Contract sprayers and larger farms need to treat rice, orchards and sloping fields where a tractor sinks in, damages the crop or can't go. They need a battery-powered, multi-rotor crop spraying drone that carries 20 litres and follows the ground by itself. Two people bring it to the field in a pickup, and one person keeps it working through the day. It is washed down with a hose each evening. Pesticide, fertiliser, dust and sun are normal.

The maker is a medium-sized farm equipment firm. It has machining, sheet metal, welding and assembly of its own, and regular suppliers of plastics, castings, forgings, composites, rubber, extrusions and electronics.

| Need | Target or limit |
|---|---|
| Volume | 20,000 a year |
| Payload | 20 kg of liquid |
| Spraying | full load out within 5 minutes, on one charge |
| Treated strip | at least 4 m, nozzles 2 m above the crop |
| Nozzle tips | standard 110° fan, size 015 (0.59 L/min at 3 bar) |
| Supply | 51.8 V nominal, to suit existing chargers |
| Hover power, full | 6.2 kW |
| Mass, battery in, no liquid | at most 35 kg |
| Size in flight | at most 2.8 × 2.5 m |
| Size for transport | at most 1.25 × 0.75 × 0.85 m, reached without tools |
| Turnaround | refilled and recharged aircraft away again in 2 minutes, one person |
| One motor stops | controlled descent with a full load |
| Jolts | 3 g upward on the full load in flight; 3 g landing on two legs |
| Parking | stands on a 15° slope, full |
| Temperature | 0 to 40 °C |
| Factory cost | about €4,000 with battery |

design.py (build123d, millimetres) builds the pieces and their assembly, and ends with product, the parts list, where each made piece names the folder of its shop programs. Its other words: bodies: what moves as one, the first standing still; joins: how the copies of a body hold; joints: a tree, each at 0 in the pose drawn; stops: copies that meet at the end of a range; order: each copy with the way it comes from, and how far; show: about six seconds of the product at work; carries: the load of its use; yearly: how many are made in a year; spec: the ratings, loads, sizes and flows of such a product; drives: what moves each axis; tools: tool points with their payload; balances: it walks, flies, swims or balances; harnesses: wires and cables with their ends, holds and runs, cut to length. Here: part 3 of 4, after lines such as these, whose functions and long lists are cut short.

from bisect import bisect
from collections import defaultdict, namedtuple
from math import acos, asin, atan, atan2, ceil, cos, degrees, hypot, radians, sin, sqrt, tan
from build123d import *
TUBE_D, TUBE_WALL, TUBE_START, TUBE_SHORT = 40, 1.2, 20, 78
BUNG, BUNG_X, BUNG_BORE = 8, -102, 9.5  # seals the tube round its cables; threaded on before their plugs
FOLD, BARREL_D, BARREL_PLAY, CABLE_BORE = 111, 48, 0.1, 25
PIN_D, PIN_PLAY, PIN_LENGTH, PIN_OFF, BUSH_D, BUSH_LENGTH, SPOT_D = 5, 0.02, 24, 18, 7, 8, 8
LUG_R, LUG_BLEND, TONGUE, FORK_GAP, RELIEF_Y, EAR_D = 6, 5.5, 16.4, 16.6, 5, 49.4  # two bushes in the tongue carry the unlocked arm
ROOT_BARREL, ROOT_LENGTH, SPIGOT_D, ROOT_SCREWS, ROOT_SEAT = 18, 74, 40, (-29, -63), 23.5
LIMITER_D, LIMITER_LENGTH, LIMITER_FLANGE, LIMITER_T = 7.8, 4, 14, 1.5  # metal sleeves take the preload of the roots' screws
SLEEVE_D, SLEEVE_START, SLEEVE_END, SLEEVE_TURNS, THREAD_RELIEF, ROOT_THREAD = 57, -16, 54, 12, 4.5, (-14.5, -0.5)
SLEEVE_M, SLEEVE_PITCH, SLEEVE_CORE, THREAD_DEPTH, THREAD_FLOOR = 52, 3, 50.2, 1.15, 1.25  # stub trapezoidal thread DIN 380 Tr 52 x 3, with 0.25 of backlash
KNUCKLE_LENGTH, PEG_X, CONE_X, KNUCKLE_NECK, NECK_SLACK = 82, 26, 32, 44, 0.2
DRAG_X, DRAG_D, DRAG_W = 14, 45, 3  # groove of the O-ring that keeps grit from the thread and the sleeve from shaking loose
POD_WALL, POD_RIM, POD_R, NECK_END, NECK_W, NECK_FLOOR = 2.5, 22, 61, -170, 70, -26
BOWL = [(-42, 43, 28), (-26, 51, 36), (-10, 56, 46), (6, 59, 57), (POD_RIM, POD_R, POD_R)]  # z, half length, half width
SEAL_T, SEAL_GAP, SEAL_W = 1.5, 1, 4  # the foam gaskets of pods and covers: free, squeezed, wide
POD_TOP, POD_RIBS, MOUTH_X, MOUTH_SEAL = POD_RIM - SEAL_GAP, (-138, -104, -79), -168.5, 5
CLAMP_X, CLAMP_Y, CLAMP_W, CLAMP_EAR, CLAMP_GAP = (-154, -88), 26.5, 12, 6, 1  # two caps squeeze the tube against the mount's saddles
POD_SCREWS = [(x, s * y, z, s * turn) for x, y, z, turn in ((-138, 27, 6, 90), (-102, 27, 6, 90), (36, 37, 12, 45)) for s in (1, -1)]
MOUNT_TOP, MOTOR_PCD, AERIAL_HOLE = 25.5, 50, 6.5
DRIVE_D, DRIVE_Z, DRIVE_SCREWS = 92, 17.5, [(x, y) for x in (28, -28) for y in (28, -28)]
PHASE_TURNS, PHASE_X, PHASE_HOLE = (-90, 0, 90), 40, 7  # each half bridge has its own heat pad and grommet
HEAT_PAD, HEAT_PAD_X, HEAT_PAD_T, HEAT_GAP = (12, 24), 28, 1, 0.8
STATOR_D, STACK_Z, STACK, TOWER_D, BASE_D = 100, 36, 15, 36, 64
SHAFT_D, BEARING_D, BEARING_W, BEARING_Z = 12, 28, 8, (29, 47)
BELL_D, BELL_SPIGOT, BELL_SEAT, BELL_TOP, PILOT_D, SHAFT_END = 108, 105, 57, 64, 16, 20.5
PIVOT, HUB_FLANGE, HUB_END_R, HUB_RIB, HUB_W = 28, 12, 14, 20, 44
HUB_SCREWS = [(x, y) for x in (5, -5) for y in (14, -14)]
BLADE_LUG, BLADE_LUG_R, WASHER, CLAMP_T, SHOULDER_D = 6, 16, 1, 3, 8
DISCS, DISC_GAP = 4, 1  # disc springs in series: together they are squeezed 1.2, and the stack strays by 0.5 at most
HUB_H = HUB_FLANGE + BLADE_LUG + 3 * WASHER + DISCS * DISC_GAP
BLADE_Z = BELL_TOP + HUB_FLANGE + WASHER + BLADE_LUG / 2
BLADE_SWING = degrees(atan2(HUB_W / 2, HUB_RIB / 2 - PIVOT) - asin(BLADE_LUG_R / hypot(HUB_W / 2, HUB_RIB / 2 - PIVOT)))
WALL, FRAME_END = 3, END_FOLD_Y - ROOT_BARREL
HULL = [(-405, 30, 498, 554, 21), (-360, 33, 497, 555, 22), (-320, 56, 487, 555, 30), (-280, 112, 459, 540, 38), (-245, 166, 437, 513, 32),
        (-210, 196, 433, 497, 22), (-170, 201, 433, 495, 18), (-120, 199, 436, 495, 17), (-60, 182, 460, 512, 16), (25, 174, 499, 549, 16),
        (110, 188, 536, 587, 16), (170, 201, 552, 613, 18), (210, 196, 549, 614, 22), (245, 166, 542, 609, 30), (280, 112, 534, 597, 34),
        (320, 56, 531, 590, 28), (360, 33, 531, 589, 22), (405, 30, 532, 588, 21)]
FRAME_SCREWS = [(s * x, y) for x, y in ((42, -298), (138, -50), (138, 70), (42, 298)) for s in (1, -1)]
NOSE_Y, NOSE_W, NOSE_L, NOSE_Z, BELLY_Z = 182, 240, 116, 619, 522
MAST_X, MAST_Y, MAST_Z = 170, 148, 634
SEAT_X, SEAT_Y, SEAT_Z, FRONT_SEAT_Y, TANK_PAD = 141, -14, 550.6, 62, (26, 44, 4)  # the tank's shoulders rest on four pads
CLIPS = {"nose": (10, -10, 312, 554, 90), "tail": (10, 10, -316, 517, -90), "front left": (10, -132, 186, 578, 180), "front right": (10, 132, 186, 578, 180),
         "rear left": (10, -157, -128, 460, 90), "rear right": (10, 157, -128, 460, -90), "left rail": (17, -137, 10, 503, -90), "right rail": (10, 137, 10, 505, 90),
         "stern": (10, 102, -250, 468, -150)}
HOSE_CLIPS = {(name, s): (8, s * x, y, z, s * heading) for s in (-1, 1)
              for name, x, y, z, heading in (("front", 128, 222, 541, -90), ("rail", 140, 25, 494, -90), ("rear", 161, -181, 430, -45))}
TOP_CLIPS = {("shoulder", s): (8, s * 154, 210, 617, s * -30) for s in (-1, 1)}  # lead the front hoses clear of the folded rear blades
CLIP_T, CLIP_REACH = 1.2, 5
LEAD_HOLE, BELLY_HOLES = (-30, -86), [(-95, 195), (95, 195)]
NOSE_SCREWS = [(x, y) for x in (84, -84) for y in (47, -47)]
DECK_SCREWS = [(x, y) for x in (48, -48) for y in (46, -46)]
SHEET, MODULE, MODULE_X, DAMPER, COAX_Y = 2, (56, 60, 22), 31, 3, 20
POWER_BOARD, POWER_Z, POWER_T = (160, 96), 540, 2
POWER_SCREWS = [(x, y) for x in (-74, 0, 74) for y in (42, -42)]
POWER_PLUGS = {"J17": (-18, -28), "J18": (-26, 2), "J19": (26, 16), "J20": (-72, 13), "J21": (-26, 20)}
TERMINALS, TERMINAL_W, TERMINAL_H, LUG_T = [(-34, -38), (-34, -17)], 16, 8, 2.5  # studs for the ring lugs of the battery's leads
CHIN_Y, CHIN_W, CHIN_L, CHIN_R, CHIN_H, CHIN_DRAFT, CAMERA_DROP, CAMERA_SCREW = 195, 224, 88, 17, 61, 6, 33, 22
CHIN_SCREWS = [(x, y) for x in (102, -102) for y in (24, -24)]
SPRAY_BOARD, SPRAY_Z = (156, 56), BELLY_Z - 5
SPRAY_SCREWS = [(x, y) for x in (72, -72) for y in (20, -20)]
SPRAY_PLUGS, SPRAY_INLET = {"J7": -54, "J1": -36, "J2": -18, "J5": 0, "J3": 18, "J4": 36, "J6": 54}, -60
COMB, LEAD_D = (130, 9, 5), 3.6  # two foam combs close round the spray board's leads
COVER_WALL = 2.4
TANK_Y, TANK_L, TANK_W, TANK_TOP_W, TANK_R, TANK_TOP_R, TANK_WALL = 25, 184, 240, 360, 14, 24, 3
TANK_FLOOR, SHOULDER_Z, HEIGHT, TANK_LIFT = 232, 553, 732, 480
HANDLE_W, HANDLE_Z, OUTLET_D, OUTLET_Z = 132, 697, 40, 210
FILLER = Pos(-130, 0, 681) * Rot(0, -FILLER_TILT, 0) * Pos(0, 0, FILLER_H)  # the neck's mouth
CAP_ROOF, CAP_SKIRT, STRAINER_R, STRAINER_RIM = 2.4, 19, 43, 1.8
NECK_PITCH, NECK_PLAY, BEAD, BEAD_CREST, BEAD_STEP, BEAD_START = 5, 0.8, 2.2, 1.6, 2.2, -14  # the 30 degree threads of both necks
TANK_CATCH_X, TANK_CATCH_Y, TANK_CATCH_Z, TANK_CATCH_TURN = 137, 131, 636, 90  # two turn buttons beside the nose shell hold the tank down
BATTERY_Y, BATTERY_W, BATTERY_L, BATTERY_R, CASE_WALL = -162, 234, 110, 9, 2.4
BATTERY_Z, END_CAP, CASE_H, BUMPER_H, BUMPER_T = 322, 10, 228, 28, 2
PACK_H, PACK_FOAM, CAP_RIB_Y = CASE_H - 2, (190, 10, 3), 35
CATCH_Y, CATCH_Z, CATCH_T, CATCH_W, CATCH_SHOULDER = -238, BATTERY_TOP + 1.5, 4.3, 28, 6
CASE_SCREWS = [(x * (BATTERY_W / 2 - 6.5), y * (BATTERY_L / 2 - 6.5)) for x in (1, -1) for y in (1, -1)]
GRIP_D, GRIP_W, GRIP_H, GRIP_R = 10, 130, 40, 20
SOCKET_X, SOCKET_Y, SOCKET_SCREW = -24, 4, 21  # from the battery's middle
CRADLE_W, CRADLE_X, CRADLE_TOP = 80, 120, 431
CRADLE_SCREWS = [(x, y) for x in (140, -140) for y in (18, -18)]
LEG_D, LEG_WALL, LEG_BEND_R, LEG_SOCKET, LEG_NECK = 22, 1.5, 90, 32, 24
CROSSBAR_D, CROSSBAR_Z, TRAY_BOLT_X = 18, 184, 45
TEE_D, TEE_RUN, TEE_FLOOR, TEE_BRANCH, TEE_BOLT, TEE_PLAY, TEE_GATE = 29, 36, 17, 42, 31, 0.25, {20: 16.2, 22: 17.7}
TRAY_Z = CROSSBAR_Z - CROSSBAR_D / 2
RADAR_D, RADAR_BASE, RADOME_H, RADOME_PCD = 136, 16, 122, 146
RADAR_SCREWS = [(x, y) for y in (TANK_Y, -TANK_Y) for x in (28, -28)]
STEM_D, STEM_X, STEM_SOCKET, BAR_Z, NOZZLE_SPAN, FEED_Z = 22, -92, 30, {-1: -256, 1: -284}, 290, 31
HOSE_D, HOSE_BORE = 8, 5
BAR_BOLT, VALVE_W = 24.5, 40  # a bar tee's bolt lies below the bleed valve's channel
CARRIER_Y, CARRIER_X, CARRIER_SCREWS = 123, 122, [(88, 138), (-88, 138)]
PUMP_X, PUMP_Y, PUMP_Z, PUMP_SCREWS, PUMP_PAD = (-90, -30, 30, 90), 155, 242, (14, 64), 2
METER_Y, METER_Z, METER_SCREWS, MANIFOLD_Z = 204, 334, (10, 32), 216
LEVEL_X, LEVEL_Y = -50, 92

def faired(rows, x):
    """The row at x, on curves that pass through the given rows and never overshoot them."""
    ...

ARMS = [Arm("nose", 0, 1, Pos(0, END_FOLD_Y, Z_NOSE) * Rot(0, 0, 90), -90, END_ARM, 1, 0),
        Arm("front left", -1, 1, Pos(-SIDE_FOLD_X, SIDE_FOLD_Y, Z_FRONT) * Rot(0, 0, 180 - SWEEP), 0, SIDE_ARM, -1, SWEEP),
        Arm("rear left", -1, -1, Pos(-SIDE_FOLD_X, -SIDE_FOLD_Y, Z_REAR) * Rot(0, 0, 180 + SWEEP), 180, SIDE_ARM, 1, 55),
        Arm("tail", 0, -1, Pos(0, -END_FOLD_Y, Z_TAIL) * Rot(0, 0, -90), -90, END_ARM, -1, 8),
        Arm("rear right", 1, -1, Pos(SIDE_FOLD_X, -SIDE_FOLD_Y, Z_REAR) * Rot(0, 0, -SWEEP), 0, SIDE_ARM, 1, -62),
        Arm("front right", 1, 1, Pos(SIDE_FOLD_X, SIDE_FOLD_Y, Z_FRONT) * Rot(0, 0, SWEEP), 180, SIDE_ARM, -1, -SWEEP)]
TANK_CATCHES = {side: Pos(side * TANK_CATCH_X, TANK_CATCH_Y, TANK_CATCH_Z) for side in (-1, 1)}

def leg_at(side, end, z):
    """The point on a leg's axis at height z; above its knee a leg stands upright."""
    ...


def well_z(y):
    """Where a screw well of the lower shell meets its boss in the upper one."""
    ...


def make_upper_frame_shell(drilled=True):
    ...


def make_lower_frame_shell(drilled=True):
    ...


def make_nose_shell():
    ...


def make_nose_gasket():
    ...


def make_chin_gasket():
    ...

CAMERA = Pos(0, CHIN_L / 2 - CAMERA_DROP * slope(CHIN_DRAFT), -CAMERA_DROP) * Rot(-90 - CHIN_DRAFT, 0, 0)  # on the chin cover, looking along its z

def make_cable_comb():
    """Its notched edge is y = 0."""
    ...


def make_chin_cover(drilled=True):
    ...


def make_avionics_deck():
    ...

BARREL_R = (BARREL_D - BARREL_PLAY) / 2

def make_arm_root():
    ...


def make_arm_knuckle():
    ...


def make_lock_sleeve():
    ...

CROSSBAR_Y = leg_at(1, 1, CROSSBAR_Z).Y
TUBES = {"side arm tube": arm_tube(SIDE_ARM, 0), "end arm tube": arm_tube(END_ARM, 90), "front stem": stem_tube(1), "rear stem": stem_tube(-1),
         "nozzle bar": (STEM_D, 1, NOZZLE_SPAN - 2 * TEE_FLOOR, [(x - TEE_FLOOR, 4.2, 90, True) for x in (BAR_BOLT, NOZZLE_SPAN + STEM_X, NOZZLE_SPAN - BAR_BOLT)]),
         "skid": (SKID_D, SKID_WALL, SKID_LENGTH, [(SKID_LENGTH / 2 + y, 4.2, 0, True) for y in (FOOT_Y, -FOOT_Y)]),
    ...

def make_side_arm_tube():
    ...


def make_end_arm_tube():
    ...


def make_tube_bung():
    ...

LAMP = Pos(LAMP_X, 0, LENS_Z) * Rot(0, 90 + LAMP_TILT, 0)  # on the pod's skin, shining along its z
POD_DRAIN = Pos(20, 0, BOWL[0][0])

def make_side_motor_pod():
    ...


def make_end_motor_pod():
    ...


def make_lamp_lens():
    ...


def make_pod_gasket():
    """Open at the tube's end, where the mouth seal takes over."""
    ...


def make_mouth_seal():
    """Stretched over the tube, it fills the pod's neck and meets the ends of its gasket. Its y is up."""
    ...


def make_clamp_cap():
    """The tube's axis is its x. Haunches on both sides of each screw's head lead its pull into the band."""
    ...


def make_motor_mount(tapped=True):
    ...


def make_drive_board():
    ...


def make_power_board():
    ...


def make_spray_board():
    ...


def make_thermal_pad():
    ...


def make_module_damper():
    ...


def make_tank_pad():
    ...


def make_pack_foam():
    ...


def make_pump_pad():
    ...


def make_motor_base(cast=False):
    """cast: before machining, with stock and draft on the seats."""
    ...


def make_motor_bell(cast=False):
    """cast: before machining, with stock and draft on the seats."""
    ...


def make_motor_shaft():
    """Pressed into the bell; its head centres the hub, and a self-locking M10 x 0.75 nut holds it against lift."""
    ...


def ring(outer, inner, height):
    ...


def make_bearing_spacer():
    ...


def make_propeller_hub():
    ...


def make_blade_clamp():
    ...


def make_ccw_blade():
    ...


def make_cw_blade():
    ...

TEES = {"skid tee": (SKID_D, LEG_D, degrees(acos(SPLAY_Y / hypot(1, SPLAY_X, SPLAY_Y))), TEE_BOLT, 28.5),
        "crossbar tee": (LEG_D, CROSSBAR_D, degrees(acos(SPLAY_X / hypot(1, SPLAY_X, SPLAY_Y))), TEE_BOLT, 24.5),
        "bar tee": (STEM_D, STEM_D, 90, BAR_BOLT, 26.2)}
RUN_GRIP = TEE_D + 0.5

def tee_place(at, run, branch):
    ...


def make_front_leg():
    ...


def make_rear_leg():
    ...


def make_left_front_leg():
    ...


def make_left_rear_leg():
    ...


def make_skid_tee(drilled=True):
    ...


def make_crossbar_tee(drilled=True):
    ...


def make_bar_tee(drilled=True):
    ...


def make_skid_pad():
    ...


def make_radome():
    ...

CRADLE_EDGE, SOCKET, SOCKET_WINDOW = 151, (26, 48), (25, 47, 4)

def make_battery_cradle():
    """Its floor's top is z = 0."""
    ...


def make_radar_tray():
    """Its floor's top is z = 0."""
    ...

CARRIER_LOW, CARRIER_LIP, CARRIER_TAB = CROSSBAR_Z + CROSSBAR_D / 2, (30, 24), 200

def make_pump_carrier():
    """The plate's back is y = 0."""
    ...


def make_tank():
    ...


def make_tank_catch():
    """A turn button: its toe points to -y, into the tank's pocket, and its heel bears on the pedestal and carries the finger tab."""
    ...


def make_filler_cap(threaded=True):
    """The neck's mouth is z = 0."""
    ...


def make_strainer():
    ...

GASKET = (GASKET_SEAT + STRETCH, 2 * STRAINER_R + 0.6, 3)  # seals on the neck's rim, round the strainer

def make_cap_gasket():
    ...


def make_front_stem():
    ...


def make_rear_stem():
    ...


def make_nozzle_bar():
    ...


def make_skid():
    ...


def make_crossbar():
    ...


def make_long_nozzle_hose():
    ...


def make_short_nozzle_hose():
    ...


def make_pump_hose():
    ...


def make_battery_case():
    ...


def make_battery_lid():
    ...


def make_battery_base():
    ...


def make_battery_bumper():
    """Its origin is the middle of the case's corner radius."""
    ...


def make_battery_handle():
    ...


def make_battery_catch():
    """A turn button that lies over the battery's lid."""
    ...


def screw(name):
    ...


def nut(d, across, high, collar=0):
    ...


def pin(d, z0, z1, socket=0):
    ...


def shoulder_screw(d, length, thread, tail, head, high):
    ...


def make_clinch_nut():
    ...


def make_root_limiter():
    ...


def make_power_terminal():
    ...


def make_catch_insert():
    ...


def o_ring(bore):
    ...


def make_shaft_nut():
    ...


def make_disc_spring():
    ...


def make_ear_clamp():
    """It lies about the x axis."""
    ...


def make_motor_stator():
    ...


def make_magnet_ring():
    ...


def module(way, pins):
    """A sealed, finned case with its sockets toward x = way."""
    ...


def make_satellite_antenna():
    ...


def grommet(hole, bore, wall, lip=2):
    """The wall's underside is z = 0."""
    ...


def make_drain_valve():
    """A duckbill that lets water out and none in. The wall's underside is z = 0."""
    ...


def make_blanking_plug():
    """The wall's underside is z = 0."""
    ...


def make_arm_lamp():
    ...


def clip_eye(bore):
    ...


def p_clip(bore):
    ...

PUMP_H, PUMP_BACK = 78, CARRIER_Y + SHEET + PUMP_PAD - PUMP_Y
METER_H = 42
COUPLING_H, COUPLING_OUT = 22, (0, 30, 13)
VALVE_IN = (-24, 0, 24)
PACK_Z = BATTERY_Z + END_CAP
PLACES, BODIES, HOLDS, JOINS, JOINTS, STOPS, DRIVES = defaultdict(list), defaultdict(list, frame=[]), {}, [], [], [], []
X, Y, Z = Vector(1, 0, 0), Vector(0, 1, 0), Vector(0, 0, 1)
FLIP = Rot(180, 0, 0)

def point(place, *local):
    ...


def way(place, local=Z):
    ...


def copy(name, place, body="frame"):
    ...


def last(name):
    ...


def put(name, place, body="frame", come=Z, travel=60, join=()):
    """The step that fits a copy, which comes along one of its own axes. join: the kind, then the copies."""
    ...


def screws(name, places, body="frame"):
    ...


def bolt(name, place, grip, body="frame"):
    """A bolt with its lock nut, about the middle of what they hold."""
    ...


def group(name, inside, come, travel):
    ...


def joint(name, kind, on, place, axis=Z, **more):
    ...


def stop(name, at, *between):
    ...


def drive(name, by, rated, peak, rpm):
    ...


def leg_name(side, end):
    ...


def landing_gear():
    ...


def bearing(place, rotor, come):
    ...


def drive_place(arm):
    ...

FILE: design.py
def power_unit(arm):
    """Motor, mount and drive board."""
    at, link, rotor = arm.fold * Pos(arm.length, 0), arm.name + " arm", arm.name + " rotor"
    cells = [at * Rot(0, 0, turn) for turn in PHASE_TURNS]
    order = [put("Motor base", at, link), bearing(at * Pos(0, 0, BEARING_Z[0]), rotor, -Z), put("Bearing spacer", at * Pos(0, 0, BEARING_Z[0] + BEARING_W), rotor),
             bearing(at * Pos(0, 0, BEARING_Z[1]), rotor, Z), put("Motor stator", at, link, join=("glue", last("Motor base"))),
             *group(arm.name + " bell", [put("Motor bell", at * Rot(0, 0, arm.phase), rotor), put("Motor shaft", at, rotor, join=("press", last("Motor bell"))),
                                         put("Magnet ring", at, rotor, -Z, join=("glue", last("Motor bell")))], Z, 60),
             put("Shaft lock nut", at * Pos(0, 0, BEARING_Z[0]) * FLIP, rotor),
             *group(arm.name + " mount", [put("Motor mount", at, link),
                                          *[put("Phase grommet", cell * Pos(PHASE_X, 0, POD_RIM), link, -Z, join=("snap", last("Motor mount"))) for cell in cells]], -Z, 60),
             screws("Button screw M4x10", [at * Rot(0, 0, a) * Pos(MOTOR_PCD / 2, 0, POD_RIM) * FLIP for a in range(45, 360, 90)], link),
             *[put("Thermal pad", cell * Pos(HEAT_PAD_X, 0, DRIVE_Z), link, -Z, join=("glue", last("Motor mount"))) for cell in cells],  # tacky, and squeezed by the board
             put("Drive board", drive_place(arm), link),
             screws("Cap screw M3x6", [drive_place(arm) * Pos(x, y, 1.6) for x, y in DRIVE_SCREWS], link)]
    joint(rotor, "hinge", link, at)
    drive(rotor, ("Motor stator", "Magnet ring"), 3.5, 6, 3200)
    return order


def parked(arm):
    """The rotor's angle for folding: the hub lies across the arm."""
    return 90 - arm.phase


def stowed(arm):
    """The joints that are set before an arm is folded: its sleeve is screwed back and its blades are laid along it."""
    after = {arm.name + " sleeve": 360 * SLEEVE_TURNS, arm.name + " rotor": parked(arm), arm.name + " blade 1": 90, arm.name + " blade 2": -90}
    if arm.side and arm.end > 0:  # the rear arm folds first
        rear = next(other for other in ARMS if (other.side, other.end) == (arm.side, -1))
        after |= stowed(rear) | {rear.name + " arm": FOLD}
    return after


def folding_arm(arm):
    at, hinge, link, sleeve = arm.fold * Pos(arm.length, 0), arm.fold * Rot(arm.roll, 0, 0), arm.name + " arm", arm.name + " sleeve"
    pipe, shell = ("Side arm tube", "Side motor pod") if arm.side else ("End arm tube", "End motor pod")
    axle, lock = hinge * Pos(0, PIN_OFF), "Red lock sleeve" if arm.name == "front left" else "Lock sleeve"
    order = [put("Arm knuckle", hinge, link),
             *[put("Fold bush", axle * Rot(turn, 0, 0) * Pos(0, 0, TONGUE / 2 - BUSH_LENGTH), link, join=("press", last("Arm knuckle"))) for turn in (0, 180)],
             put("Sleeve ring", hinge * Pos(DRAG_X, 0) * Rot(0, -90, 0), link),
             put(pipe, arm.fold * Pos(TUBE_START, 0), link, X, 80, ("glue", last("Arm knuckle"))),
             *[put("Tube peg", hinge * Rot(turn, 0, 0) * Pos(PEG_X, 0, BARREL_R - 0.5), link) for turn in (0, 180)],
             put("Arm root", hinge, come=-X), put("Fold pin", axle * Pos(0, 0, -PIN_LENGTH / 2), join=("glue", last("Arm root"))),  # retaining compound
             {"put": [copy(lock, hinge, sleeve)], "path": [way(hinge, X * SLEEVE_TURNS * SLEEVE_PITCH), way(hinge, X * arm.length)], "lead": SLEEVE_PITCH, "at": point(hinge)}]
    joint(link, "hinge", "frame", axle, range=[0, FOLD], after=stowed(arm), holds_by=[last(lock), last("Arm root")])
    joint(sleeve, "screw", link, arm.fold, X, pitch=SLEEVE_PITCH, range=[0, 360 * SLEEVE_TURNS], comes_out=True)
    stop(sleeve, 0, last(lock), last("Arm knuckle"))
    for angle in (0, FOLD):
        stop(link, angle, last("Arm knuckle"), last("Arm root"))
    order += [put("Tube bung", at * Pos(BUNG_X, 0) * Rot(0, 90, 0), link, join=("press", last(pipe))),
              put("Mouth seal", at * Location(Plane.YZ.offset(MOUTH_X + 1.7)), link, travel=100, join=("press", last(pipe))),
              *group(arm.name + " power unit", power_unit(arm), Z, 60)]
    for x in CLAMP_X:
        order += [put("Clamp cap", at * Pos(x, 0), link, -Z), screws("Cap screw M4x14", [at * Pos(x, y, -CLAMP_GAP / 2 - CLAMP_EAR) * FLIP for y in (CLAMP_Y, -CLAMP_Y)], link)]
    order.append(put("Pod gasket", at * Pos(0, 0, POD_TOP), link, -Z, join=("glue", last("Motor mount"))))  # self-adhesive
    lamp = "Front lamp" if arm.end > 0 else "Rear lamp"
    pod = [put(shell, at, link), put(lamp + " lens", at, link, X, join=("glue", last(shell))), put(lamp, at * LAMP, link, -Z, 15, ("glue", last(shell))),
           put("Drain valve", at * POD_DRAIN, link, -Z, join=("snap", last(shell)))]
    if arm.side and arm.end > 0:
        pod += [put("Link antenna", at * Pos(0, 0, BOWL[0][0]), link, -Z), put("Thin nut M6", at * Pos(0, 0, BOWL[0][0] + POD_WALL), link, travel=80)]
    elif arm.side:
        pod.append(put("Blanking plug", at * Pos(0, 0, BOWL[0][0]), link, -Z, join=("snap", last(shell))))
    order += group(arm.name + " pod", pod, -Z, 60)
    order.append(screws("Cap screw M4x10", [at * Pos(x, y, z - POD_WALL) * FLIP for x, y, z, _ in POD_SCREWS], link))
    return group(link, order, Z, 150)


def root_screws(turn):
    seats = [arm.fold * turn * Pos(x, 0, ROOT_SEAT) for arm in ARMS for x in ROOT_SCREWS]
    return [screws("Root limiter", seats), screws("Cap screw M5x12", [seat * Pos(0, 0, LIMITER_T) for seat in seats])]


def propeller(arm):
    at, rotor = arm.fold * Pos(arm.length, 0) * Rot(0, 0, arm.phase), arm.name + " rotor"
    top, pivots = BELL_TOP + HUB_H + CLAMP_T, [at * Rot(0, 0, turn) * Pos(PIVOT, 0) for turn in (0, 180)]
    order = [put("Propeller hub", at * Pos(0, 0, BELL_TOP), rotor)]
    for number, pivot in enumerate(pivots, 1):
        name, piece = f"{arm.name} blade {number}", "CCW blade" if arm.spin > 0 else "CW blade"
        order += [put("Blade washer", pivot * Pos(0, 0, BELL_TOP + HUB_FLANGE), rotor), put(piece, pivot * Pos(0, 0, BLADE_Z), name),
                  put("Blade washer", pivot * Pos(0, 0, BLADE_Z + BLADE_LUG / 2), rotor), put("Thrust washer", pivot * Pos(0, 0, BLADE_Z + BLADE_LUG / 2 + WASHER), rotor)]
        for k in range(DISCS, 0, -1):  # every other one lies upside down
            seat = pivot * Pos(0, 0, BELL_TOP + HUB_H - k * DISC_GAP)
            order.append(put("Disc spring", seat * Pos(0, 0, DISC_GAP) * FLIP, rotor, -Z) if k % 2 else put("Disc spring", seat, rotor))
        swing = round(BLADE_SWING, 1)
        joint(name, "hinge", rotor, pivot * Pos(0, 0, BLADE_Z), range=[-swing, swing], holds_by=[last("Blade washer"), last(piece)])
        for angle in (-swing, swing):
            stop(name, angle, last(piece), last("Propeller hub"))
    return order + [put("Blade clamp", at * Pos(0, 0, BELL_TOP + HUB_H), rotor), screws("Button screw M4x35", [at * Pos(x, y, top) for x, y in HUB_SCREWS], rotor),
                    screws("Blade bolt", [pivot * Pos(0, 0, top) for pivot in pivots], rotor)]


def short_hose(name, place, body, come, on):
    """A hose is pushed onto its first barb, and both its ear clamps are slid over it."""
    length = TUBES[name.lower()][2]
    return [put(name, place, body, come, join=("press", on)),
            *[put("Ear clamp", place * Pos(length / 2 + s * come.X * (length / 2 - 4), 0), body, come, length, ("clamp", last(name))) for s in (-1, 1)]]

def spray_bar(arm):
    link, pod, stem = arm.name + " arm", arm.fold * Pos(arm.length, 0), "Front stem" if arm.end > 0 else "Rear stem"
    at, across = pod * Pos(0, 0, BAR_Z[arm.end]), Rot(90, 0, 0)
    order = [put("Nozzle bar", at * Pos(TEE_FLOOR - NOZZLE_SPAN, 0), link),
             put("Bar tee", at * tee_place((STEM_X, 0, 0), X, Z), link, X, 120), *bolt("Button screw M4x35", at * Pos(STEM_X, 0) * across, RUN_GRIP, link),
             put("Bleed valve", at * Pos(STEM_X, 0, FEED_Z), link), put(stem, pod * Pos(STEM_X, 0, NECK_FLOOR) * Rot(0, 90, 0), link, -X),
             *bolt("Cap screw M4x50", at * Pos(STEM_X, 0, BAR_BOLT) * across, VALVE_W, link)]
    for name, place in (("Long nozzle hose", at * Pos(-NOZZLE_SPAN, 0)), ("Short nozzle hose", at * Rot(0, 0, 180))):
        order += short_hose(name, place * Pos(16, 0, FEED_Z), link, -X, last("Bleed valve"))
        order += group(f"{arm.name} {name.split()[0].lower()} nozzle", [
            put("Bar tee", place * tee_place((0, 0, 0), Z, X), link), put("Nozzle body", place, link), put("Fan tip", place, link, -Z, join=("press", last("Nozzle body"))),  # its bayonet cap presses it onto the gasket
            *[put("Button screw M4x8", place * Rot(turn, 0, 0) * Pos(0, 0, RUN_GRIP / 2), link) for turn in (90, -90)]], way(place, -X), 50)
        order += bolt("Button screw M4x35", place * Pos(BAR_BOLT, 0) * across, TEES["bar tee"][-1], link)
        JOINS.append([last(name), last("Nozzle body"), "press"])
    cross = pod * Pos(STEM_X, 0, NECK_FLOOR - STEM_SOCKET + 12) * across
    return group(arm.name + " spray bar", order, -Z, 40) + bolt("Button screw M4x35", cross, TEE_D + 0.35, link)


POWER_AT, SPRAY_AT, CHIN_AT = Pos(0, NOSE_Y, POWER_Z), Pos(0, CHIN_Y, SPRAY_Z) * FLIP, Pos(0, CHIN_Y, BELLY_Z - SEAL_GAP)
COMB_AT = Pos(0, CHIN_Y - CHIN_L / 2 + 2, BELLY_Z - COMB[1])
MODULE_Z = NOSE_Z + SHEET + DAMPER
SOCKET_AT = Pos(SOCKET_X, BATTERY_Y + SOCKET_Y, BATTERY_Z - SHEET)


def lower_fittings():
    studs = [POWER_AT * Pos(x, y, POWER_T) for x, y in TERMINALS]
    return [*group("power board", [put("Power board", POWER_AT), *[put("Power terminal", at, join=("solder", "Power board-1")) for at in studs]], Z, 100),
            screws("Cover screw", [POWER_AT * Pos(x, y, POWER_T) for x, y in POWER_SCREWS]),
            *[put("Grommet", Pos(x, y, BELLY_Z), come=-Z, join=("snap", "Lower frame shell-1")) for x, y in BELLY_HOLES],
            put("Cable comb", COMB_AT * Rot(90, 0, 0) * Pos(0, 0, -COMB[2] / 2), come=Y, join=("glue", "Lower frame shell-1")),  # combs and gaskets are self-adhesive
            put("Spray board", SPRAY_AT), screws("Cover screw", [SPRAY_AT * Pos(x, y, 1.6) for x, y in SPRAY_SCREWS]),
            *group("cradle", [put("Battery cradle", Pos(0, BATTERY_Y, BATTERY_Z)), put("Battery socket", SOCKET_AT, come=-Z),
                              screws("Button screw M4x8", [SOCKET_AT * Pos(x, 0, SHEET) for x in (SOCKET_SCREW, -SOCKET_SCREW)])], -Z, 40),
            screws("Frame screw", [Pos(x, BATTERY_Y + y, CRADLE_TOP - SHEET) * FLIP for x, y in CRADLE_SCREWS]),
            screws("Lock nut M6", [at * Pos(0, 0, TERMINAL_H + LUG_T) for at in studs])]


def clips(table, turn):
    order = []
    for name, (bore, x, y, z, heading) in table.items():
        seat = Pos(x, y, z) * Rot(0, 0, heading) * turn
        order += [put(f"Clip {bore}", seat, travel=100), put("Cover screw", seat * Pos(0, 0, 2 * CLIP_T), travel=100)]
        HOLDS[name] = {"by": last(f"Clip {bore}"), "at": point(seat, *clip_eye(bore)), "along": way(seat, X), "after": last(f"Clip {bore}")}
    return order


def upper_frame():
    masts = [Pos(x, MAST_Y, MAST_Z) for x in (-MAST_X, MAST_X)]
    order = group("upper frame", [
        put("Upper frame shell", Pos()), *[put("Catch insert", at, join=("press", "Upper frame shell-1")) for at in TANK_CATCHES.values()],  # heat-set
        screws("Satellite antenna", masts), screws("Fine nut M10", [mast * Pos(0, 0, -WALL) * FLIP for mast in masts])], Z, 200)
    deck = Pos(0, NOSE_Y, NOSE_Z)
    order += [*root_screws(Pos()), screws("Frame screw", [Pos(x, y, well_z(y) - WALL) * FLIP for x, y in FRAME_SCREWS]),
              put("Avionics deck", deck), screws("Cover screw", [deck * Pos(x, y, SHEET) for x, y in DECK_SCREWS])]
    for name, x in (("Flight controller", -MODULE_X), ("Radio module", MODULE_X)):
        order += [put("Module damper", deck * Pos(x, 0, SHEET), join=("glue", "Avionics deck-1")), put(name, Pos(x, NOSE_Y, MODULE_Z), join=("glue", last("Module damper")))]  # self-adhesive
    return order


def radar_and_pumps():
    tray = Pos(0, 0, TRAY_Z)
    base, sensor = tray * Pos(0, 0, -SHEET), tray * Pos(LEVEL_X, LEVEL_Y)
    order = group("radar", [
        {"put": [copy("Radar base", base), copy("Radar antenna", base, "radar scan")]}, put("Radome seal", base * Pos(0, 0, -RADAR_BASE - 3), come=-Z, travel=130),
        put("Radome", base * Pos(0, 0, -RADAR_BASE), come=-Z, travel=130),
        screws("Cap screw M3x8", [base * Rot(0, 0, a) * Pos(RADOME_PCD / 2, 0, -RADAR_BASE - 3) * FLIP for a in range(45, 360, 90)]),
        put("Radar tray", tray), put("Tank coupling", tray * Pos(0, TANK_Y)), screws("Button screw M4x10", [tray * Pos(x, y, 2 if y > 0 else 0) for x, y in RADAR_SCREWS]),
        put("Level sensor", sensor), screws("Cap screw M3x8", [sensor * Pos(0, y, -SHEET) * FLIP for y in (9, -9)])], -Z, 250)
    joint("radar scan", "hinge", "frame", base * Pos(0, 0, -28))
    drive("radar scan", ("Radar base", "Radar antenna"), 0.05, 0.1, 900)
    unit = [put("Flow meter", Pos(0, METER_Y, METER_Z))]
    for number, x in enumerate(PUMP_X, 1):
        at, name = Pos(x, PUMP_Y, PUMP_Z), f"pump {number}"
        unit += [*short_hose("Pump hose", Pos(x, METER_Y, METER_Z) * Rot(0, 90, 0), "frame", X, "Flow meter-1"),
                 {"put": [copy("Pump", at), copy("Pump rotor", at * Pos(0, 0, PUMP_H), name)], "from": [0, 0, -1], "travel": 40},
                 put("Pump pad", at * Pos(0, PUMP_BACK, sum(PUMP_SCREWS) / 2) * Rot(90, 0, 0))]
        JOINS.extend([[last("Pump hose"), last("Pump"), "press"], ["Suction manifold-1", last("Pump"), "press"]])  # a barb, and a push-in collet with O-ring
        joint(name, "hinge", "frame", at * Pos(0, 0, PUMP_H))
        drive(name, ("Pump", "Pump rotor"), 0.15, 0.3, 3000)
    unit += [put("Suction manifold", Pos(0, PUMP_Y, MANIFOLD_Z), come=-Z),
             *group("carrier", [put("Pump carrier", Pos(0, CARRIER_Y)),
                                *[put("Clinch nut", Pos(s * TRAY_BOLT_X, CROSSBAR_Y, CARRIER_LOW + SHEET), join=("press", "Pump carrier-1")) for s in (1, -1)]], -Y, 120),
             screws("Button screw M4x10", [Pos(x, CARRIER_Y, PUMP_Z + z) * Rot(90, 0, 0) for x in PUMP_X for z in PUMP_SCREWS]),
             *[screws("Button screw M4x8", [Pos(s * (CARRIER_X + SHEET), METER_Y, METER_Z + z) * Rot(0, s * 90, 0) for z in METER_SCREWS]) for s in (1, -1)]]
    order = [{"group": "pump unit", "steps": unit}, {"put": ["@pump unit"], "path": [[0, -100, 0], [0, 0, -550]]}, *order]
    order.append(screws("Frame screw", [Pos(x, y, BELLY_Z - SHEET) * FLIP for x, y in CARRIER_SCREWS]))
    order.append(screws("Button screw M4x25", [base * Pos(s * TRAY_BOLT_X, CROSSBAR_Y) * FLIP for s in (1, -1)]))
    for s in (1, -1):
        order += bolt("Button screw M4x30", Pos(s * TRAY_BOLT_X, -CROSSBAR_Y, CROSSBAR_Z - SHEET / 2) * FLIP, CROSSBAR_D + SHEET)
    return order


def covers():
    eye, nose = CHIN_AT * CAMERA, Pos(0, NOSE_Y, NOSE_Z + SEAL_GAP)
    chin = [put("Chin cover", CHIN_AT), put("Chin gasket", CHIN_AT, join=("glue", "Chin cover-1")),
            put("Cable comb", COMB_AT * Rot(-90, 0, 0) * Pos(0, 0, -COMB[2] / 2), come=-Y, join=("glue", "Chin cover-1")),
            put("Drain valve", CHIN_AT * Pos(0, 0, -CHIN_H), come=-Z, join=("snap", "Chin cover-1")), put("Camera", eye),
            {**screws("Cap screw M3x8", [eye * Pos(x, 0, -COVER_WALL) * FLIP for x in (CAMERA_SCREW, -CAMERA_SCREW)]), "travel": 20}]
    return [{"group": "chin", "steps": chin}, {"put": ["@chin"], "path": [[0, 0, -32], [0, 130, 0], [0, 0, -120]]},
            screws("Cover screw", [CHIN_AT * Pos(x, y, -COVER_WALL) * FLIP for x, y in CHIN_SCREWS]),
            put("Nose gasket", Pos(0, NOSE_Y, NOSE_Z), join=("glue", "Upper frame shell-1")),
            put("Nose shell", nose), screws("Cover screw", [nose * Pos(x, y, COVER_WALL) for x, y in NOSE_SCREWS])]


def tank_catch_name(side):
    return f"{'left' if side < 0 else 'right'} tank catch"


def tank_and_battery():
    tank, case = Pos(0, TANK_Y), Pos(0, BATTERY_Y, PACK_Z)
    mouth, lid = tank * FILLER, case * Pos(0, 0, CASE_H)
    outlet = tank * Pos(0, 0, OUTLET_Z)
    cap = [put("Filler cap", mouth, "filler cap"), put("Cap gasket", mouth * Pos(0, 0, CAP_ROOF - GASKET[2]), "filler cap", -Z, join=("press", "Filler cap-1")),
           put("Cap vent", mouth * Pos(0, 0, CAP_ROOF + 3), "filler cap", join=("snap", "Filler cap-1"))]
    order = group("tank", [
        put("Tank", tank, "tank"), {**put("Outlet valve", outlet, "outlet valve", -Z, 25), "lead": NECK_PITCH, "at": point(outlet)},
        put("Strainer", mouth * Pos(0, 0, 0.1), "tank", travel=80, join=("rests", "Tank-1")),
        {"group": "cap", "steps": cap}, {"put": ["@cap"], "from": way(mouth), "travel": 25, "lead": NECK_PITCH, "at": point(mouth)}], Z, 500)
    released = {tank_catch_name(side): TANK_CATCH_TURN for side in TANK_CATCHES}  # the catches lock the seated tank; with both open, it is lifted by its handle
    joint("tank", "slide", "frame", tank * Pos(0, 0, SHOULDER_Z), range=[0, TANK_LIFT], comes_out=True, holds_by="hand", after=released)
    stop("tank", 0, "Tank-1", "Tank pad-1")
    joint("filler cap", "screw", "tank", mouth, pitch=NECK_PITCH, range=[0, 4 * 360], comes_out=True)
    stop("filler cap", 0, "Cap gasket-1", "Tank-1")
    joint("outlet valve", "screw", "tank", outlet, -Z, pitch=NECK_PITCH, range=[0, 3 * 360], comes_out=True, after=released | {"tank": TANK_LIFT})  # unscrewed to rinse its filter
    stop("outlet valve", 0, "Outlet valve-1", "Tank-1")
    corners = [Pos(x * (BATTERY_W / 2 - BATTERY_R), y * (BATTERY_L / 2 - BATTERY_R), z) * Rot(0, 0, turn)
               for x, y, turn in ((1, 1, 0), (-1, 1, 90), (-1, -1, 180), (1, -1, 270)) for z in (0, CASE_H - BUMPER_H)]
    order += group("battery", [
        put("Battery case", case, "battery"), *[put("Battery bumper", case * at, "battery", (X + Y).normalized(), join=("glue", "Battery case-1")) for at in corners],
        put("Battery base", case * FLIP, "battery"), screws("Frame screw", [case * FLIP * Pos(x, y, WALL) for x, y in CASE_SCREWS], "battery"),
        put("Cell pack", case, "battery", travel=270),
        *[put("Pack foam", case * Pos(0, y, PACK_H), "battery", join=("glue", "Cell pack-1")) for y in (CAP_RIB_Y, -CAP_RIB_Y)],
        *group("battery lid", [put("Battery lid", lid, "battery"), put("Battery handle", lid * Pos(0, 0, END_CAP), "battery"),
                               screws("Cap screw M5x10", [lid * Pos(x, 0, END_CAP - WALL) * FLIP for x in (GRIP_W / 2, -GRIP_W / 2)], "battery")], Z, 40),
        screws("Frame screw", [lid * Pos(x, y, WALL) for x, y in CASE_SCREWS], "battery")], Z, 300)
    joint("battery", "slide", "frame", case, range=[0, 290], comes_out=True, holds_by="hand", after={"battery catch": 90, "tail rotor": parked(ARMS[3])})
    stop("battery", 0, "Battery base-1", "Battery cradle-1")
    low, z, high = (faired(HULL, FRONT_SEAT_Y + dy)[2] for dy in (-20, 0, 20))
    seats = [Pos(0, SEAT_Y, SEAT_Z), Pos(0, FRONT_SEAT_Y, z) * Rot(degrees(atan2(high - low, 40)), 0, 0)]
    return [put("Tank pad", Pos(x, 0) * seat, join=("glue", "Upper frame shell-1")) for seat in seats for x in (SEAT_X, -SEAT_X)] + order


def battery_catch():
    at = Pos(0, CATCH_Y, CATCH_Z)
    joint("battery catch", "hinge", "frame", at, holds_by=["Wave spring-1", "Battery catch-1"])
    return [put("Catch insert", at, join=("press", "Upper frame shell-1")), put("Battery catch", at, "battery catch"),  # the insert is heat-set
            put("Wave spring", at * Pos(0, 0, CATCH_T)), put("Catch screw", at * Pos(0, 0, CATCH_SHOULDER))]


def tank_catch(side):
    at, name, axis = TANK_CATCHES[side], tank_catch_name(side), Z * -side
    order = [{**put("Tank catch", at, name, travel=110), "turn": {"at": point(at), "axis": way(at, axis), "angle": TANK_CATCH_TURN}},
             put("Wave spring", at * Pos(0, 0, CATCH_T)), put("Catch screw", at * Pos(0, 0, CATCH_SHOULDER))]
    joint(name, "hinge", "frame", at, axis, range=[0, TANK_CATCH_TURN], holds_by=[last("Wave spring"), last("Tank catch")])
    for angle in (0, TANK_CATCH_TURN):
        stop(name, angle, last("Tank catch"), "Upper frame shell-1")
    return order


ORDER = [*landing_gear(), *lower_fittings(), *[step for arm in ARMS for step in folding_arm(arm)], *root_screws(FLIP), *clips(CLIPS, Pos()), *upper_frame(),
         *radar_and_pumps(), *covers(), *[step for arm in ARMS if arm.side for step in spray_bar(arm)], *clips(HOSE_CLIPS, FLIP), *clips(TOP_CLIPS, Pos()),
         *[step for arm in ARMS for step in propeller(arm)], *tank_and_battery(), *battery_catch(), *[step for side in TANK_CATCHES for step in tank_catch(side)]]


# Wiring
# 51.8 V (58.8 full), 113 A in loaded hover and 280 A peak: cell pack (its board holds fuse, switch and the button that cuts all power) > blade socket
# > 4 AWG leads with ring lugs > studs of the power board.
#   Each motor, 19 A and 46 A peak: XT60 > 12 AWG pair through frame, fold and tube > drive board > three 14 AWG phase leads. No brake, no encoder.
#     The drive board's own 12 V feeds the arm's lamp.
#   Flight controller, 12 V 0.5 A: two converters, each with its own fuse and plug, which feed nothing else.
#   Radio, and through it camera and lamps, 12 V 0.9 A: a third fuse and converter.
#   Spray gear, 2.8 A: 6.3 A fuse > trunk > spray board. Pumps, 0.6 A each: 1.5 A fuses > four-core leads with speed command and count.
#     Flow meter, radar and level switch: the spray board's own two 12 V converters > a fuse for each.
# The flight CAN (500 kbit/s, terminated at its hub) joins flight controller, radio, battery and drives; each drive also has a throttle pulse line to fall back on.
# A second CAN serves spray board, flow meter and radar. The radio's stop command halts all drives and sets their lockouts:
# a latch on each drive board cuts off its gate drivers. It also sets itself at every power-up, and only the radio releases it.

HARNESSES = []
CAN, SPRAY_CAN = [("CANH", "yellow"), ("CANL", "green")], [("CAN2H", "white"), ("CAN2L", "blue")]
COAX = {"kind": "RG178 coax", "d": 1.8}


def supply(net):
    return [(net, "red"), ("GND", "black")]


def harness(name, after, ends, runs, holds=None, **contents):
    HARNESSES.append({"name": name, "after": after, "ends": ends, "holds": holds or {}, "runs": runs, **contents})


def on_board(name, ref, **more):
    return {"board": name, "ref": ref, **more}


def on_unit(name, by, at, out, row=None, **more):
    """An end on a bought unit, in that unit's own coordinates."""
    piece, number = name.rsplit("-", 1)
    place = PLACES[piece][int(number) - 1]
    return {"on": name, "by": by, "at": point(place, *at), "out": way(place, out), **({"row": way(place, row)} if row else {}), **more}


def inside(x, y, lift=0):
    """A point in the hollow of the frame."""
    return [x, y, round(sum(faired(HULL, y)[1:3]) / 2 + lift)]


def wires(a, b, cores, size, amps=0.05):
    return [[net, f"{a}.{pin}", f"{b}.{pin}", f"{size} {colour} silicone", 0.05 if "CAN" in net or "PWM" in net else amps] for pin, (net, colour) in enumerate(cores, 1)]


def sheathed(cores, amps=0.05, a="a", b="b", screened=False):
    kind = "2x2x0.14 screened twisted pair" if screened else f"{len(cores)}x0.14 twisted"
    return [{"kind": kind + " cable", "d": 4 if screened else LEAD_D, "from": a, "to": b,
             "cores": [[net, str(pin), str(pin), colour, amps if pin < 3 else 0.05] for pin, (net, colour) in enumerate(cores, 1)]}]


def arm_wiring(number, arm):
    pod, drive_board, fitted = arm.fold * Pos(arm.length, 0), f"Drive board-{number}", {"after": f"@{arm.name} arm", "keyed": f"label M{number}"}
    fork, heading, power_tail, can_tail, route = {
        "nose": ([2, 245, 582], [0, 1, -0.3], 54, 68, [76, inside(0, 275, 3), "nose", 310]),
        "front left": ([-92, 200, 588], [-1, 0, 0], 54, 80, [41, "front left", 690]),
        "front right": ([92, 200, 588], [1, 0, 0], 54, 75, [41, "front right", 690]),
        "rear left": ([-92, 176, 592], [-1, -0.3, 0], 55, 80, [385, [-138, 150, 588], inside(-157, 100, 11), inside(-158, 25, 12), inside(-162, -50, 10), "rear left", 705]),
        "rear right": ([92, 176, 592], [1, -0.3, 0], 55, 75, [375, [138, 150, 588], inside(157, 100, 8), inside(158, 25, 8), inside(162, -50, 8), "rear right", 705]),
        "tail": ([92, 150, 584], [1, -0.3, -0.2], 52, 70, [195, [132, 128, 568], inside(152, 70, -4), "right rail", 290, inside(152, -50, -4), inside(133, -110), inside(135, -200),
                                                          "stern", 141, inside(45, -272), "tail", 305])}[arm.name]
    ends = {"bus": on_board("Power board-1", f"J{number}", **fitted), "can": on_board("Power board-1", f"J1{number}", **fitted),
            "drive": on_board(drive_board, "J1", fitted_in_place=True), "command": on_board(drive_board, "J2", fitted_in_place=True)}
    holds = {"fork": {"at": fork, "along": heading}, "bung": {"by": f"Tube bung-{number}", "at": point(pod, BUNG_X + BUNG / 2, 0, 0), "along": way(pod, X)},
             **{name: HOLDS[name] for name in route if isinstance(name, str)}}
    runs = [["bus", power_tail, "fork"], ["can", can_tail, "fork"], ["bung", 43, "drive"], ["bung", 60, "command"],
            {"via": ["fork", *route, *[point(arm.fold, x, 0, 0) for x in (-ROOT_LENGTH, 0, KNUCKLE_LENGTH)], "bung"], "cover": "braid"}]
    cables = sheathed([*CAN, (f"PWM{number}>PULSE", "white"), ("GND>RETURN", "black")], a="can", b="command", screened=True)
    if arm.side and arm.end > 0:  # the coax is threaded from the frame, its small plug first
        ends |= {"antenna": on_unit(f"Link antenna-{1 if arm.side < 0 else 2}", "U.FL", (0, 0, 7), Z, exit=way(pod, -X)),
                 "radio": on_unit("Radio module-1", "SMA", (MODULE[0] / 2, -arm.side * COAX_Y, 11), X, after="Radio module-1", keyed="label")}
        runs += [["bung", 135, point(pod, -40, 0, -10), "antenna"],
                 [arm.name, *([270, [-70, 216, 606], [60, 216, 606], [88, 206, 618]] if arm.side < 0 else [100, [104, 186, 600], [92, 166, 612]]), "radio"]]
        cables.append({**COAX, "from": "antenna", "to": "radio"})
    harness(f"Arm {arm.name}", f"@{arm.name} power unit", ends, runs, holds, cables=cables, wires=wires("bus", "drive", [("GND", "black"), ("VBAT", "red")], "AWG12", 19))
    for phase, (turn, colour) in enumerate(zip(PHASE_TURNS, ("blue", "yellow", "orange")), 1):
        harness(f"Phase {phase} {arm.name}", drive_board,
                {"coil": on_unit(f"Motor stator-{number}", "lead", point(Rot(0, 0, -turn), PHASE_X, 0, STACK_Z - 3), -Z), "pad": on_board(drive_board, f"J{phase + 2}", out=[0, 0, 1])},
                [["coil", 16.5, "pad"]], wires=wires("coil", "pad", [(f"PH{phase}", colour)], "AWG14", 24))
    lamp = f"{'Front' if arm.end > 0 else 'Rear'} lamp-{sum(other.end == arm.end for other in ARMS[:number])}"
    harness(f"Lamp {arm.name}", f"Pod gasket-{number}", {"a": on_board(drive_board, "J6"), "b": on_unit(lamp, "lead", (0, 0, -9), -Z, Y)},
            [["a", 100, point(pod, 14, -16, -10), point(pod, 12, 8, -16), "b"]], wires=wires("a", "b", [("+12V", "red"), ("LAMP", "black")], "AWG28", 0.1))


def lug(number):
    return on_unit(f"Power terminal-{number}", "ring M6", (0, 0, TERMINAL_H), -X, Z, amps=300, mm2=25)


def body_wiring():
    power, spray, side = "Power board-1", "Spray board-1", MODULE[0] / 2
    harness("Battery leads", "@cradle",
            {"socket": on_unit("Battery socket-1", "lead", (0, SOCKET[1] / 2, -36), Y, X, pitch=10), "data": on_unit("Battery socket-1", "lead", (0, SOCKET[1] / 2, -18), Y, X, pitch=2),
             "plus": lug(1), "minus": lug(2), "can": on_board(power, "J17", keyed="label BAT")},
            [["socket", 88, "riser"], ["data", 70, "riser"],
             {"via": ["riser", 330, [-26, -86, 430], [-58, -86, 472], [-115, -86, 474], inside(-157, -50, -4), "rail", 180, inside(-156, 70, -4), [-140, 122, 562], "fork"], "cover": "braid"},
             ["fork", 64, "plus"], ["fork", 67, "minus"], ["fork", 110, [-50, 153, 578], "can"]],
            {"riser": {"at": [SOCKET_X, -86, 345], "along": [0, 0, 1]}, "rail": HOLDS["left rail"], "fork": {"at": [-104, 146, 570], "along": [1, 0.25, 0]}},
            wires=[["VBAT", "socket.1", "plus.1", "AWG4 red silicone", 113], ["GND", "socket.2", "minus.1", "AWG4 black silicone", 113]],
            cables=sheathed([*CAN, ("GND", "black")], a="data", b="can", screened=True))
    throttles = [(f"PWM{number}", "white") for number in range(1, len(ARMS) + 1)]
    for name, unit, ref, s, y, cores, amps in (("Flight controller lead", "Flight controller-1", "J18", -1, -7, [*supply("+12VA"), *CAN, *SPRAY_CAN], 0.5),
                                               ("Throttle lead", "Flight controller-1", "J21", -1, 7, [*supply("+12VB"), *throttles], 0.5),
                                               ("Radio module lead", "Radio module-1", "J19", 1, -7, [*supply("+12VC"), *CAN], 0.9)):
        harness(name, unit, {"a": on_board(power, ref, keyed="label"), "b": on_unit(unit, f"JST GH {len(cores)}", (s * side, y, 11), X * s, Y, keyed="label")},
                [{"via": ["a", 135, [s * 32, NOSE_Y + POWER_PLUGS[ref][1] - 4, 590], [s * 66, NOSE_Y + y + 4, 608], [s * 78, NOSE_Y + y, 622], "b"], "cover": "twisted"}],
                wires=wires("a", "b", cores, "AWG26", amps))
    for number, y, route in ((1, -COAX_Y, [150, [-160, 152, 602], [-105, 160, 604], [-90, 162, 622]]),
                             (2, COAX_Y, [335, [160, 156, 602], [105, 212, 604], [-70, 212, 602], [-88, 206, 618]])):
        harness(f"Satellite lead {number}", "Flight controller-1",
                {"a": on_unit(f"Satellite antenna-{number}", "lead", (0, 0, -10), -Z), "b": on_unit("Flight controller-1", "SMA", (-side, y, 11), -X, keyed="label")},
                [["a", *route, "b"]], cables=[{**COAX, "from": "a", "to": "b"}])
    (left, y), (right, _) = BELLY_HOLES
    harness("Spray trunk", "Spray board-1", {"a": on_board(power, "J20"), "b": on_board(spray, "J8")},
            [{"via": ["a", 155, [-83, y, 568], [left, y, 545], [left, y, 505], [-78, y, 486], "b"], "cover": "twisted"}], wires=wires("a", "b", supply("VAUX") * 2 + SPRAY_CAN, "AWG22", 1.4))
    harness("Camera lead", "Radio module-1",
            {"a": on_unit("Radio module-1", "JST GH 4", (side, 7, 11), X, Y, keyed="label"), "b": on_unit("Camera-1", "JST GH 4", (0, 0, 0), -Z, X, keyed="label")},
            [["a", 290, [80, 190, 622], [84, 190, 580], [right, y, 540], [right - 2, y, 505], [60, 196, 482], [12, 205, 486], "b"]],
            cables=sheathed([*supply("+12VC"), ("VIDEO+", "white"), ("VIDEO-", "blue")], 0.5))
    comb = {ref: point(COMB_AT, x, 0, 0) for ref, x in SPRAY_PLUGS.items()}
    for number, (x, length) in enumerate(zip(PUMP_X, (183, 179, 181, 195)), 1):
        harness(f"Pump {number} lead", "@pump unit",
                {"a": on_board(spray, f"J{number}", keyed=f"label P{number}"), "b": on_unit(f"Pump-{number}", "M8 4", (17, -22, PUMP_H), Z, X, keyed=f"label P{number}")},
                [["a", length, comb[f"J{number}"], [SPRAY_PLUGS[f"J{number}"], 138, 490], [x + 17, 142, 400], "b"]],
                cables=sheathed([*supply(f"VP{number}"), (f"RUN{number}", "white"), (f"FG{number}", "blue")], 0.6))
    harness("Flow meter lead", "@pump unit", {"a": on_board(spray, "J5", keyed="label"), "b": on_unit("Flow meter-1", "M8 5", (0, 0, METER_H), Z, X, keyed="label")},
            [["a", 156, comb["J5"], [0, 138, 490], [0, 150, 460], [0, 192, 440], "b"]], cables=sheathed(supply("VMETER") + SPRAY_CAN, 0.2))
    for name, ref, s, end, cores, amps, low in (
            ("Radar lead", "J6", 1, on_unit("Radar base-1", "M8 4", (RADAR_D / 2, 0, -9), X, Y), supply("VRADAR") + SPRAY_CAN, 1, [215, [135, 25, 166], [170, 110, 200]]),
            ("Level lead", "J7", -1, on_unit("Level sensor-1", "lead", (-8, 0, 30), -X, Y), [*supply("VLEVEL"), ("LEVEL", "white")], 0.05, [168, [-150, 110, 208]])):
        holds = {name: leg_tie(s, z, LEAD_D, turn) for name, z, turn in (("low", 245, 0), ("middle", 345, 0), ("high", 445, 60))}  # the last leads it clear of the carrier's edge
        harness(name, "@radar", {"a": on_board(spray, ref, keyed="label"), "b": end},
                [["b", *low, "low", 103, "middle", 102, "high", 148, [s * 125, 142, 492], [s * 76, 140, 510], comb[ref], "a"]], holds, cables=sheathed(cores, amps))


def leg_tie(side, z, d, turn):
    """A tie that holds a cable of diameter d against a front leg, turned from its inside toward its front."""
    at = leg_at(side, 1, z)
    return {"tie": leg_name(side, 1) + "-1", "at": list(at - X.rotate(Axis.Z, -side * turn) * side * ((LEG_D + d) / 2 + 0.5)), "along": list((leg_at(side, 1, z + 1) - at).normalized())}


def hoses():
    harness("Suction hose", "@radar", {"a": on_unit("Tank coupling-1", "fitting", COUPLING_OUT, Y), "b": on_unit("Suction manifold-1", "fitting", (0, -22, 0), -Y)},
            [["a", 85, "b"]], cables=[{"kind": "white PU hose 12x8", "colour": "white", "d": 12, "from": "a", "to": "b"}])
    for number, arm in enumerate([arm for arm in ARMS if arm.side], 1):
        s, beside = arm.side, -arm.side * arm.end * ((TUBE_D + HOSE_D) / 2 + 0.2)  # on the side of the fold's pin
        holds = {name: {"tie": f"Side arm tube-{number}", "at": point(arm.fold, x, beside, 0), "along": way(arm.fold, X)}
                 for name, x in (("inner", 140), ("middle", 270), ("outer", 400))}
        if arm.end > 0:
            route, drop = [245, [s * 50, 200, 428], [s * 115, 185, 455], [s * 136, 180, 510], "front",
                           235, [s * 134, 264, 534], [s * 128, 298, 574], [s * 122, 262, 614], "shoulder", 245], 300
        else:
            route, drop = [240, [s * 110, 195, 430], [s * 135, 120, 475], "rail", 225, [s * 152, -60, 448], [s * 150, -130, 422], "rear", 241], 272
        harness(f"Hose {arm.name}", f"@{arm.name} spray bar",
                {"a": on_unit("Flow meter-1", "fitting", (s * PUMP_X[2 if arm.end > 0 else 3], 0, METER_H + 10), Z), "b": on_unit(f"Bleed valve-{number}", "fitting", VALVE_IN, Z)},
                [["a", *route, point(arm.fold, 20, beside, 48 * arm.end), "inner", 131, "middle", 131, "outer", drop,
                  point(arm.fold, 465, 1.3 * beside, -30), point(arm.fold, 512, beside, -100), "b"]],
                holds | {name: HOLDS[name, s] for name in route if isinstance(name, str)},
                cables=[{"kind": f"white PU hose {HOSE_D}x{HOSE_BORE}", "colour": "white", "d": HOSE_D, "from": "a", "to": "b"}])


for number, arm in enumerate(ARMS, 1):
    arm_wiring(number, arm)
body_wiring()
hoses()


def copies(name, piece):
    return [place * piece for place in PLACES[name]]


if __name__ == "__main__":
    assembly = Compound(children=[
        *copies("Lower frame shell", make_lower_frame_shell()),  # Lower frame shell
        *copies("Upper frame shell", make_upper_frame_shell()),  # Upper frame shell
        *copies("Side arm tube", make_side_arm_tube()),  # Side arm tube
        *copies("End arm tube", make_end_arm_tube()),  # End arm tube
        *copies("CCW blade", make_ccw_blade()),  # CCW blade
        *copies("CW blade", make_cw_blade()),  # CW blade
        *copies("Nose shell", make_nose_shell()),  # Nose shell
        *copies("Chin cover", make_chin_cover()),  # Chin cover
        *copies("Nose gasket", make_nose_gasket()),  # Nose gasket
        *copies("Chin gasket", make_chin_gasket()),  # Chin gasket
        *copies("Cable comb", make_cable_comb()),  # Cable comb
        *copies("Avionics deck", make_avionics_deck()),  # Avionics deck
        *copies("Module damper", make_module_damper()),  # Module damper
        *copies("Arm root", make_arm_root()),  # Arm root
        *copies("Arm knuckle", make_arm_knuckle()),  # Arm knuckle
        *copies("Lock sleeve", make_lock_sleeve()),  # Lock sleeve
        *copies("Red lock sleeve", make_lock_sleeve()),  # Red lock sleeve
        *copies("Tube bung", make_tube_bung()),  # Tube bung
        *copies("Side motor pod", make_side_motor_pod()),  # Side motor pod
        *copies("End motor pod", make_end_motor_pod()),  # End motor pod
        *copies("Motor mount", make_motor_mount()),  # Motor mount
        *copies("Clamp cap", make_clamp_cap()),  # Clamp cap
        *copies("Pod gasket", make_pod_gasket()),  # Pod gasket
        *copies("Mouth seal", make_mouth_seal()),  # Mouth seal
        *copies("Thermal pad", make_thermal_pad()),  # Thermal pad
        *copies("Front lamp lens", make_lamp_lens()),  # Front lamp lens
        *copies("Rear lamp lens", make_lamp_lens()),  # Rear lamp lens
        *copies("Drive board", make_drive_board()),  # Drive board
        *copies("Power board", make_power_board()),  # Power board
        *copies("Spray board", make_spray_board()),  # Spray board
        *copies("Motor base", make_motor_base()),  # Motor base
        *copies("Motor bell", make_motor_bell()),  # Motor bell
        *copies("Bearing spacer", make_bearing_spacer()),  # Bearing spacer
        *copies("Motor shaft", make_motor_shaft()),  # Motor shaft
        *copies("Propeller hub", make_propeller_hub()),  # Propeller hub
        *copies("Blade clamp", make_blade_clamp()),  # Blade clamp
        *copies("Front leg", make_front_leg()),  # Front leg
        *copies("Rear leg", make_rear_leg()),  # Rear leg
        *copies("Left front leg", make_left_front_leg()),  # Left front leg
        *copies("Left rear leg", make_left_rear_leg()),  # Left rear leg
        *copies("Skid", make_skid()),  # Skid
        *copies("Crossbar", make_crossbar()),  # Crossbar
        *copies("Skid tee", make_skid_tee()),  # Skid tee
        *copies("Crossbar tee", make_crossbar_tee()),  # Crossbar tee
        *copies("Skid pad", make_skid_pad()),  # Skid pad
        *copies("Radar tray", make_radar_tray()),  # Radar tray
        *copies("Radome", make_radome()),  # Radome
        *copies("Pump carrier", make_pump_carrier()),  # Pump carrier
        *copies("Pump pad", make_pump_pad()),  # Pump pad
        *copies("Tank", make_tank()),  # Tank
        *copies("Tank pad", make_tank_pad()),  # Tank pad
        *copies("Tank catch", make_tank_catch()),  # Tank catch
        *copies("Filler cap", make_filler_cap()),  # Filler cap
        *copies("Strainer", make_strainer()),  # Strainer
        *copies("Cap gasket", make_cap_gasket()),  # Cap gasket
        *copies("Front stem", make_front_stem()),  # Front stem
        *copies("Rear stem", make_rear_stem()),  # Rear stem

        *copies("Nozzle bar", make_nozzle_bar()),  # Nozzle bar
        *copies("Bar tee", make_bar_tee()),  # Bar tee
        *copies("Long nozzle hose", make_long_nozzle_hose()),  # Long nozzle hose
        *copies("Short nozzle hose", make_short_nozzle_hose()),  # Short nozzle hose
        *copies("Pump hose", make_pump_hose()),  # Pump hose
        *copies("Battery case", make_battery_case()),  # Battery case
        *copies("Battery lid", make_battery_lid()),  # Battery lid
        *copies("Battery base", make_battery_base()),  # Battery base
        *copies("Battery bumper", make_battery_bumper()),  # Battery bumper
        *copies("Pack foam", make_pack_foam()),  # Pack foam
        *copies("Battery handle", make_battery_handle()),  # Battery handle
        *copies("Battery cradle", make_battery_cradle()),  # Battery cradle
        *copies("Battery catch", make_battery_catch()),  # Battery catch
        *copies("Cap screw M3x8", screw("Cap screw M3x8")),  # Cap screw M3x8
        *copies("Cap screw M4x10", screw("Cap screw M4x10")),  # Cap screw M4x10
        *copies("Cap screw M5x10", screw("Cap screw M5x10")),  # Cap screw M5x10
        *copies("Cap screw M3x6", screw("Cap screw M3x6")),  # Cap screw M3x6
        *copies("Cap screw M4x14", screw("Cap screw M4x14")),  # Cap screw M4x14
        *copies("Cap screw M4x50", screw("Cap screw M4x50")),  # Cap screw M4x50
        *copies("Cap screw M5x12", screw("Cap screw M5x12")),  # Cap screw M5x12
        *copies("Root limiter", make_root_limiter()),  # Root limiter
        *copies("Button screw M4x8", screw("Button screw M4x8")),  # Button screw M4x8
        *copies("Button screw M4x10", screw("Button screw M4x10")),  # Button screw M4x10
        *copies("Button screw M4x25", screw("Button screw M4x25")),  # Button screw M4x25
        *copies("Button screw M4x30", screw("Button screw M4x30")),  # Button screw M4x30
        *copies("Button screw M4x35", screw("Button screw M4x35")),  # Button screw M4x35
        *copies("Cover screw", screw("Cover screw")),  # Cover screw
        *copies("Frame screw", screw("Frame screw")),  # Frame screw
        *copies("Lock nut M4", nut(4, 7, 3.2, 1.8)),  # Lock nut M4
        *copies("Lock nut M6", nut(6, 10, 5.2, 1.8)),  # Lock nut M6
        *copies("Power terminal", make_power_terminal()),  # Power terminal
        *copies("Fine nut M10", nut(10, 16, 5)),  # Fine nut M10
        *copies("Thin nut M6", nut(6, 10, 3)),  # Thin nut M6
        *copies("Tube peg", pin(5, -5, 0, 2.5)),  # Tube peg
        *copies("Fold pin", pin(PIN_D - PIN_PLAY, 0, PIN_LENGTH)),  # Fold pin
        *copies("Shaft lock nut", make_shaft_nut()),  # Shaft lock nut
        *copies("Wave spring", ring(8, 5.2, CATCH_SHOULDER - CATCH_T)),  # Wave spring
        *copies("Disc spring", make_disc_spring()),  # Disc spring
        *copies("Ear clamp", make_ear_clamp()),  # Ear clamp
        *copies("Bearing outer ring", ring(BEARING_D, 17.2, BEARING_W)),  # Bearing outer ring
        *copies("Bearing inner ring", ring(17.1, SHAFT_D, BEARING_W)),  # Bearing inner ring
        *copies("Clinch nut", make_clinch_nut()),  # Clinch nut
        *copies("Catch insert", make_catch_insert()),  # Catch insert
        *copies("Radome seal", o_ring(128.2)),  # Radome seal
        *copies("Sleeve ring", o_ring(DRAG_D)),  # Sleeve ring
        *copies("Fold bush", ring(BUSH_D, PIN_D + 0.05, BUSH_LENGTH)),  # Fold bush
        *copies("Blade washer", ring(26, SHOULDER_D + 0.2, WASHER)),  # Blade washer
        *copies("Thrust washer", ring(21, SHOULDER_D + 0.2, WASHER)),  # Thrust washer
        *copies("Blade bolt", shoulder_screw(SHOULDER_D, 16, 6, 11, 13, 5.5)),  # Blade bolt
        *copies("Catch screw", shoulder_screw(5, CATCH_SHOULDER, 4, 7, 9, 4)),  # Catch screw
        *copies("Clip 8", p_clip(8)),  # Clip 8
        *copies("Clip 10", p_clip(10)),  # Clip 10
        *copies("Clip 17", p_clip(17)),  # Clip 17
        *copies("Grommet", grommet(18, 14, WALL)),  # Grommet
        *copies("Phase grommet", grommet(PHASE_HOLE + 0.3, 3.6, MOUNT_TOP - POD_RIM, 1.5)),  # Phase grommet
        *copies("Blanking plug", make_blanking_plug()),  # Blanking plug
        *copies("Drain valve", make_drain_valve()),  # Drain valve
        *copies("Front lamp", make_arm_lamp()),  # Front lamp
        *copies("Rear lamp", make_arm_lamp()),  # Rear lamp
        *copies("Motor stator", make_motor_stator()),  # Motor stator
        *copies("Magnet ring", make_magnet_ring()),  # Magnet ring
        *copies("Flight controller", module(-1, (6, 8))),  # Flight controller
        *copies("Radio module", module(1, (4, 4))),  # Radio module
        *copies("Satellite antenna", make_satellite_antenna()),  # Satellite antenna
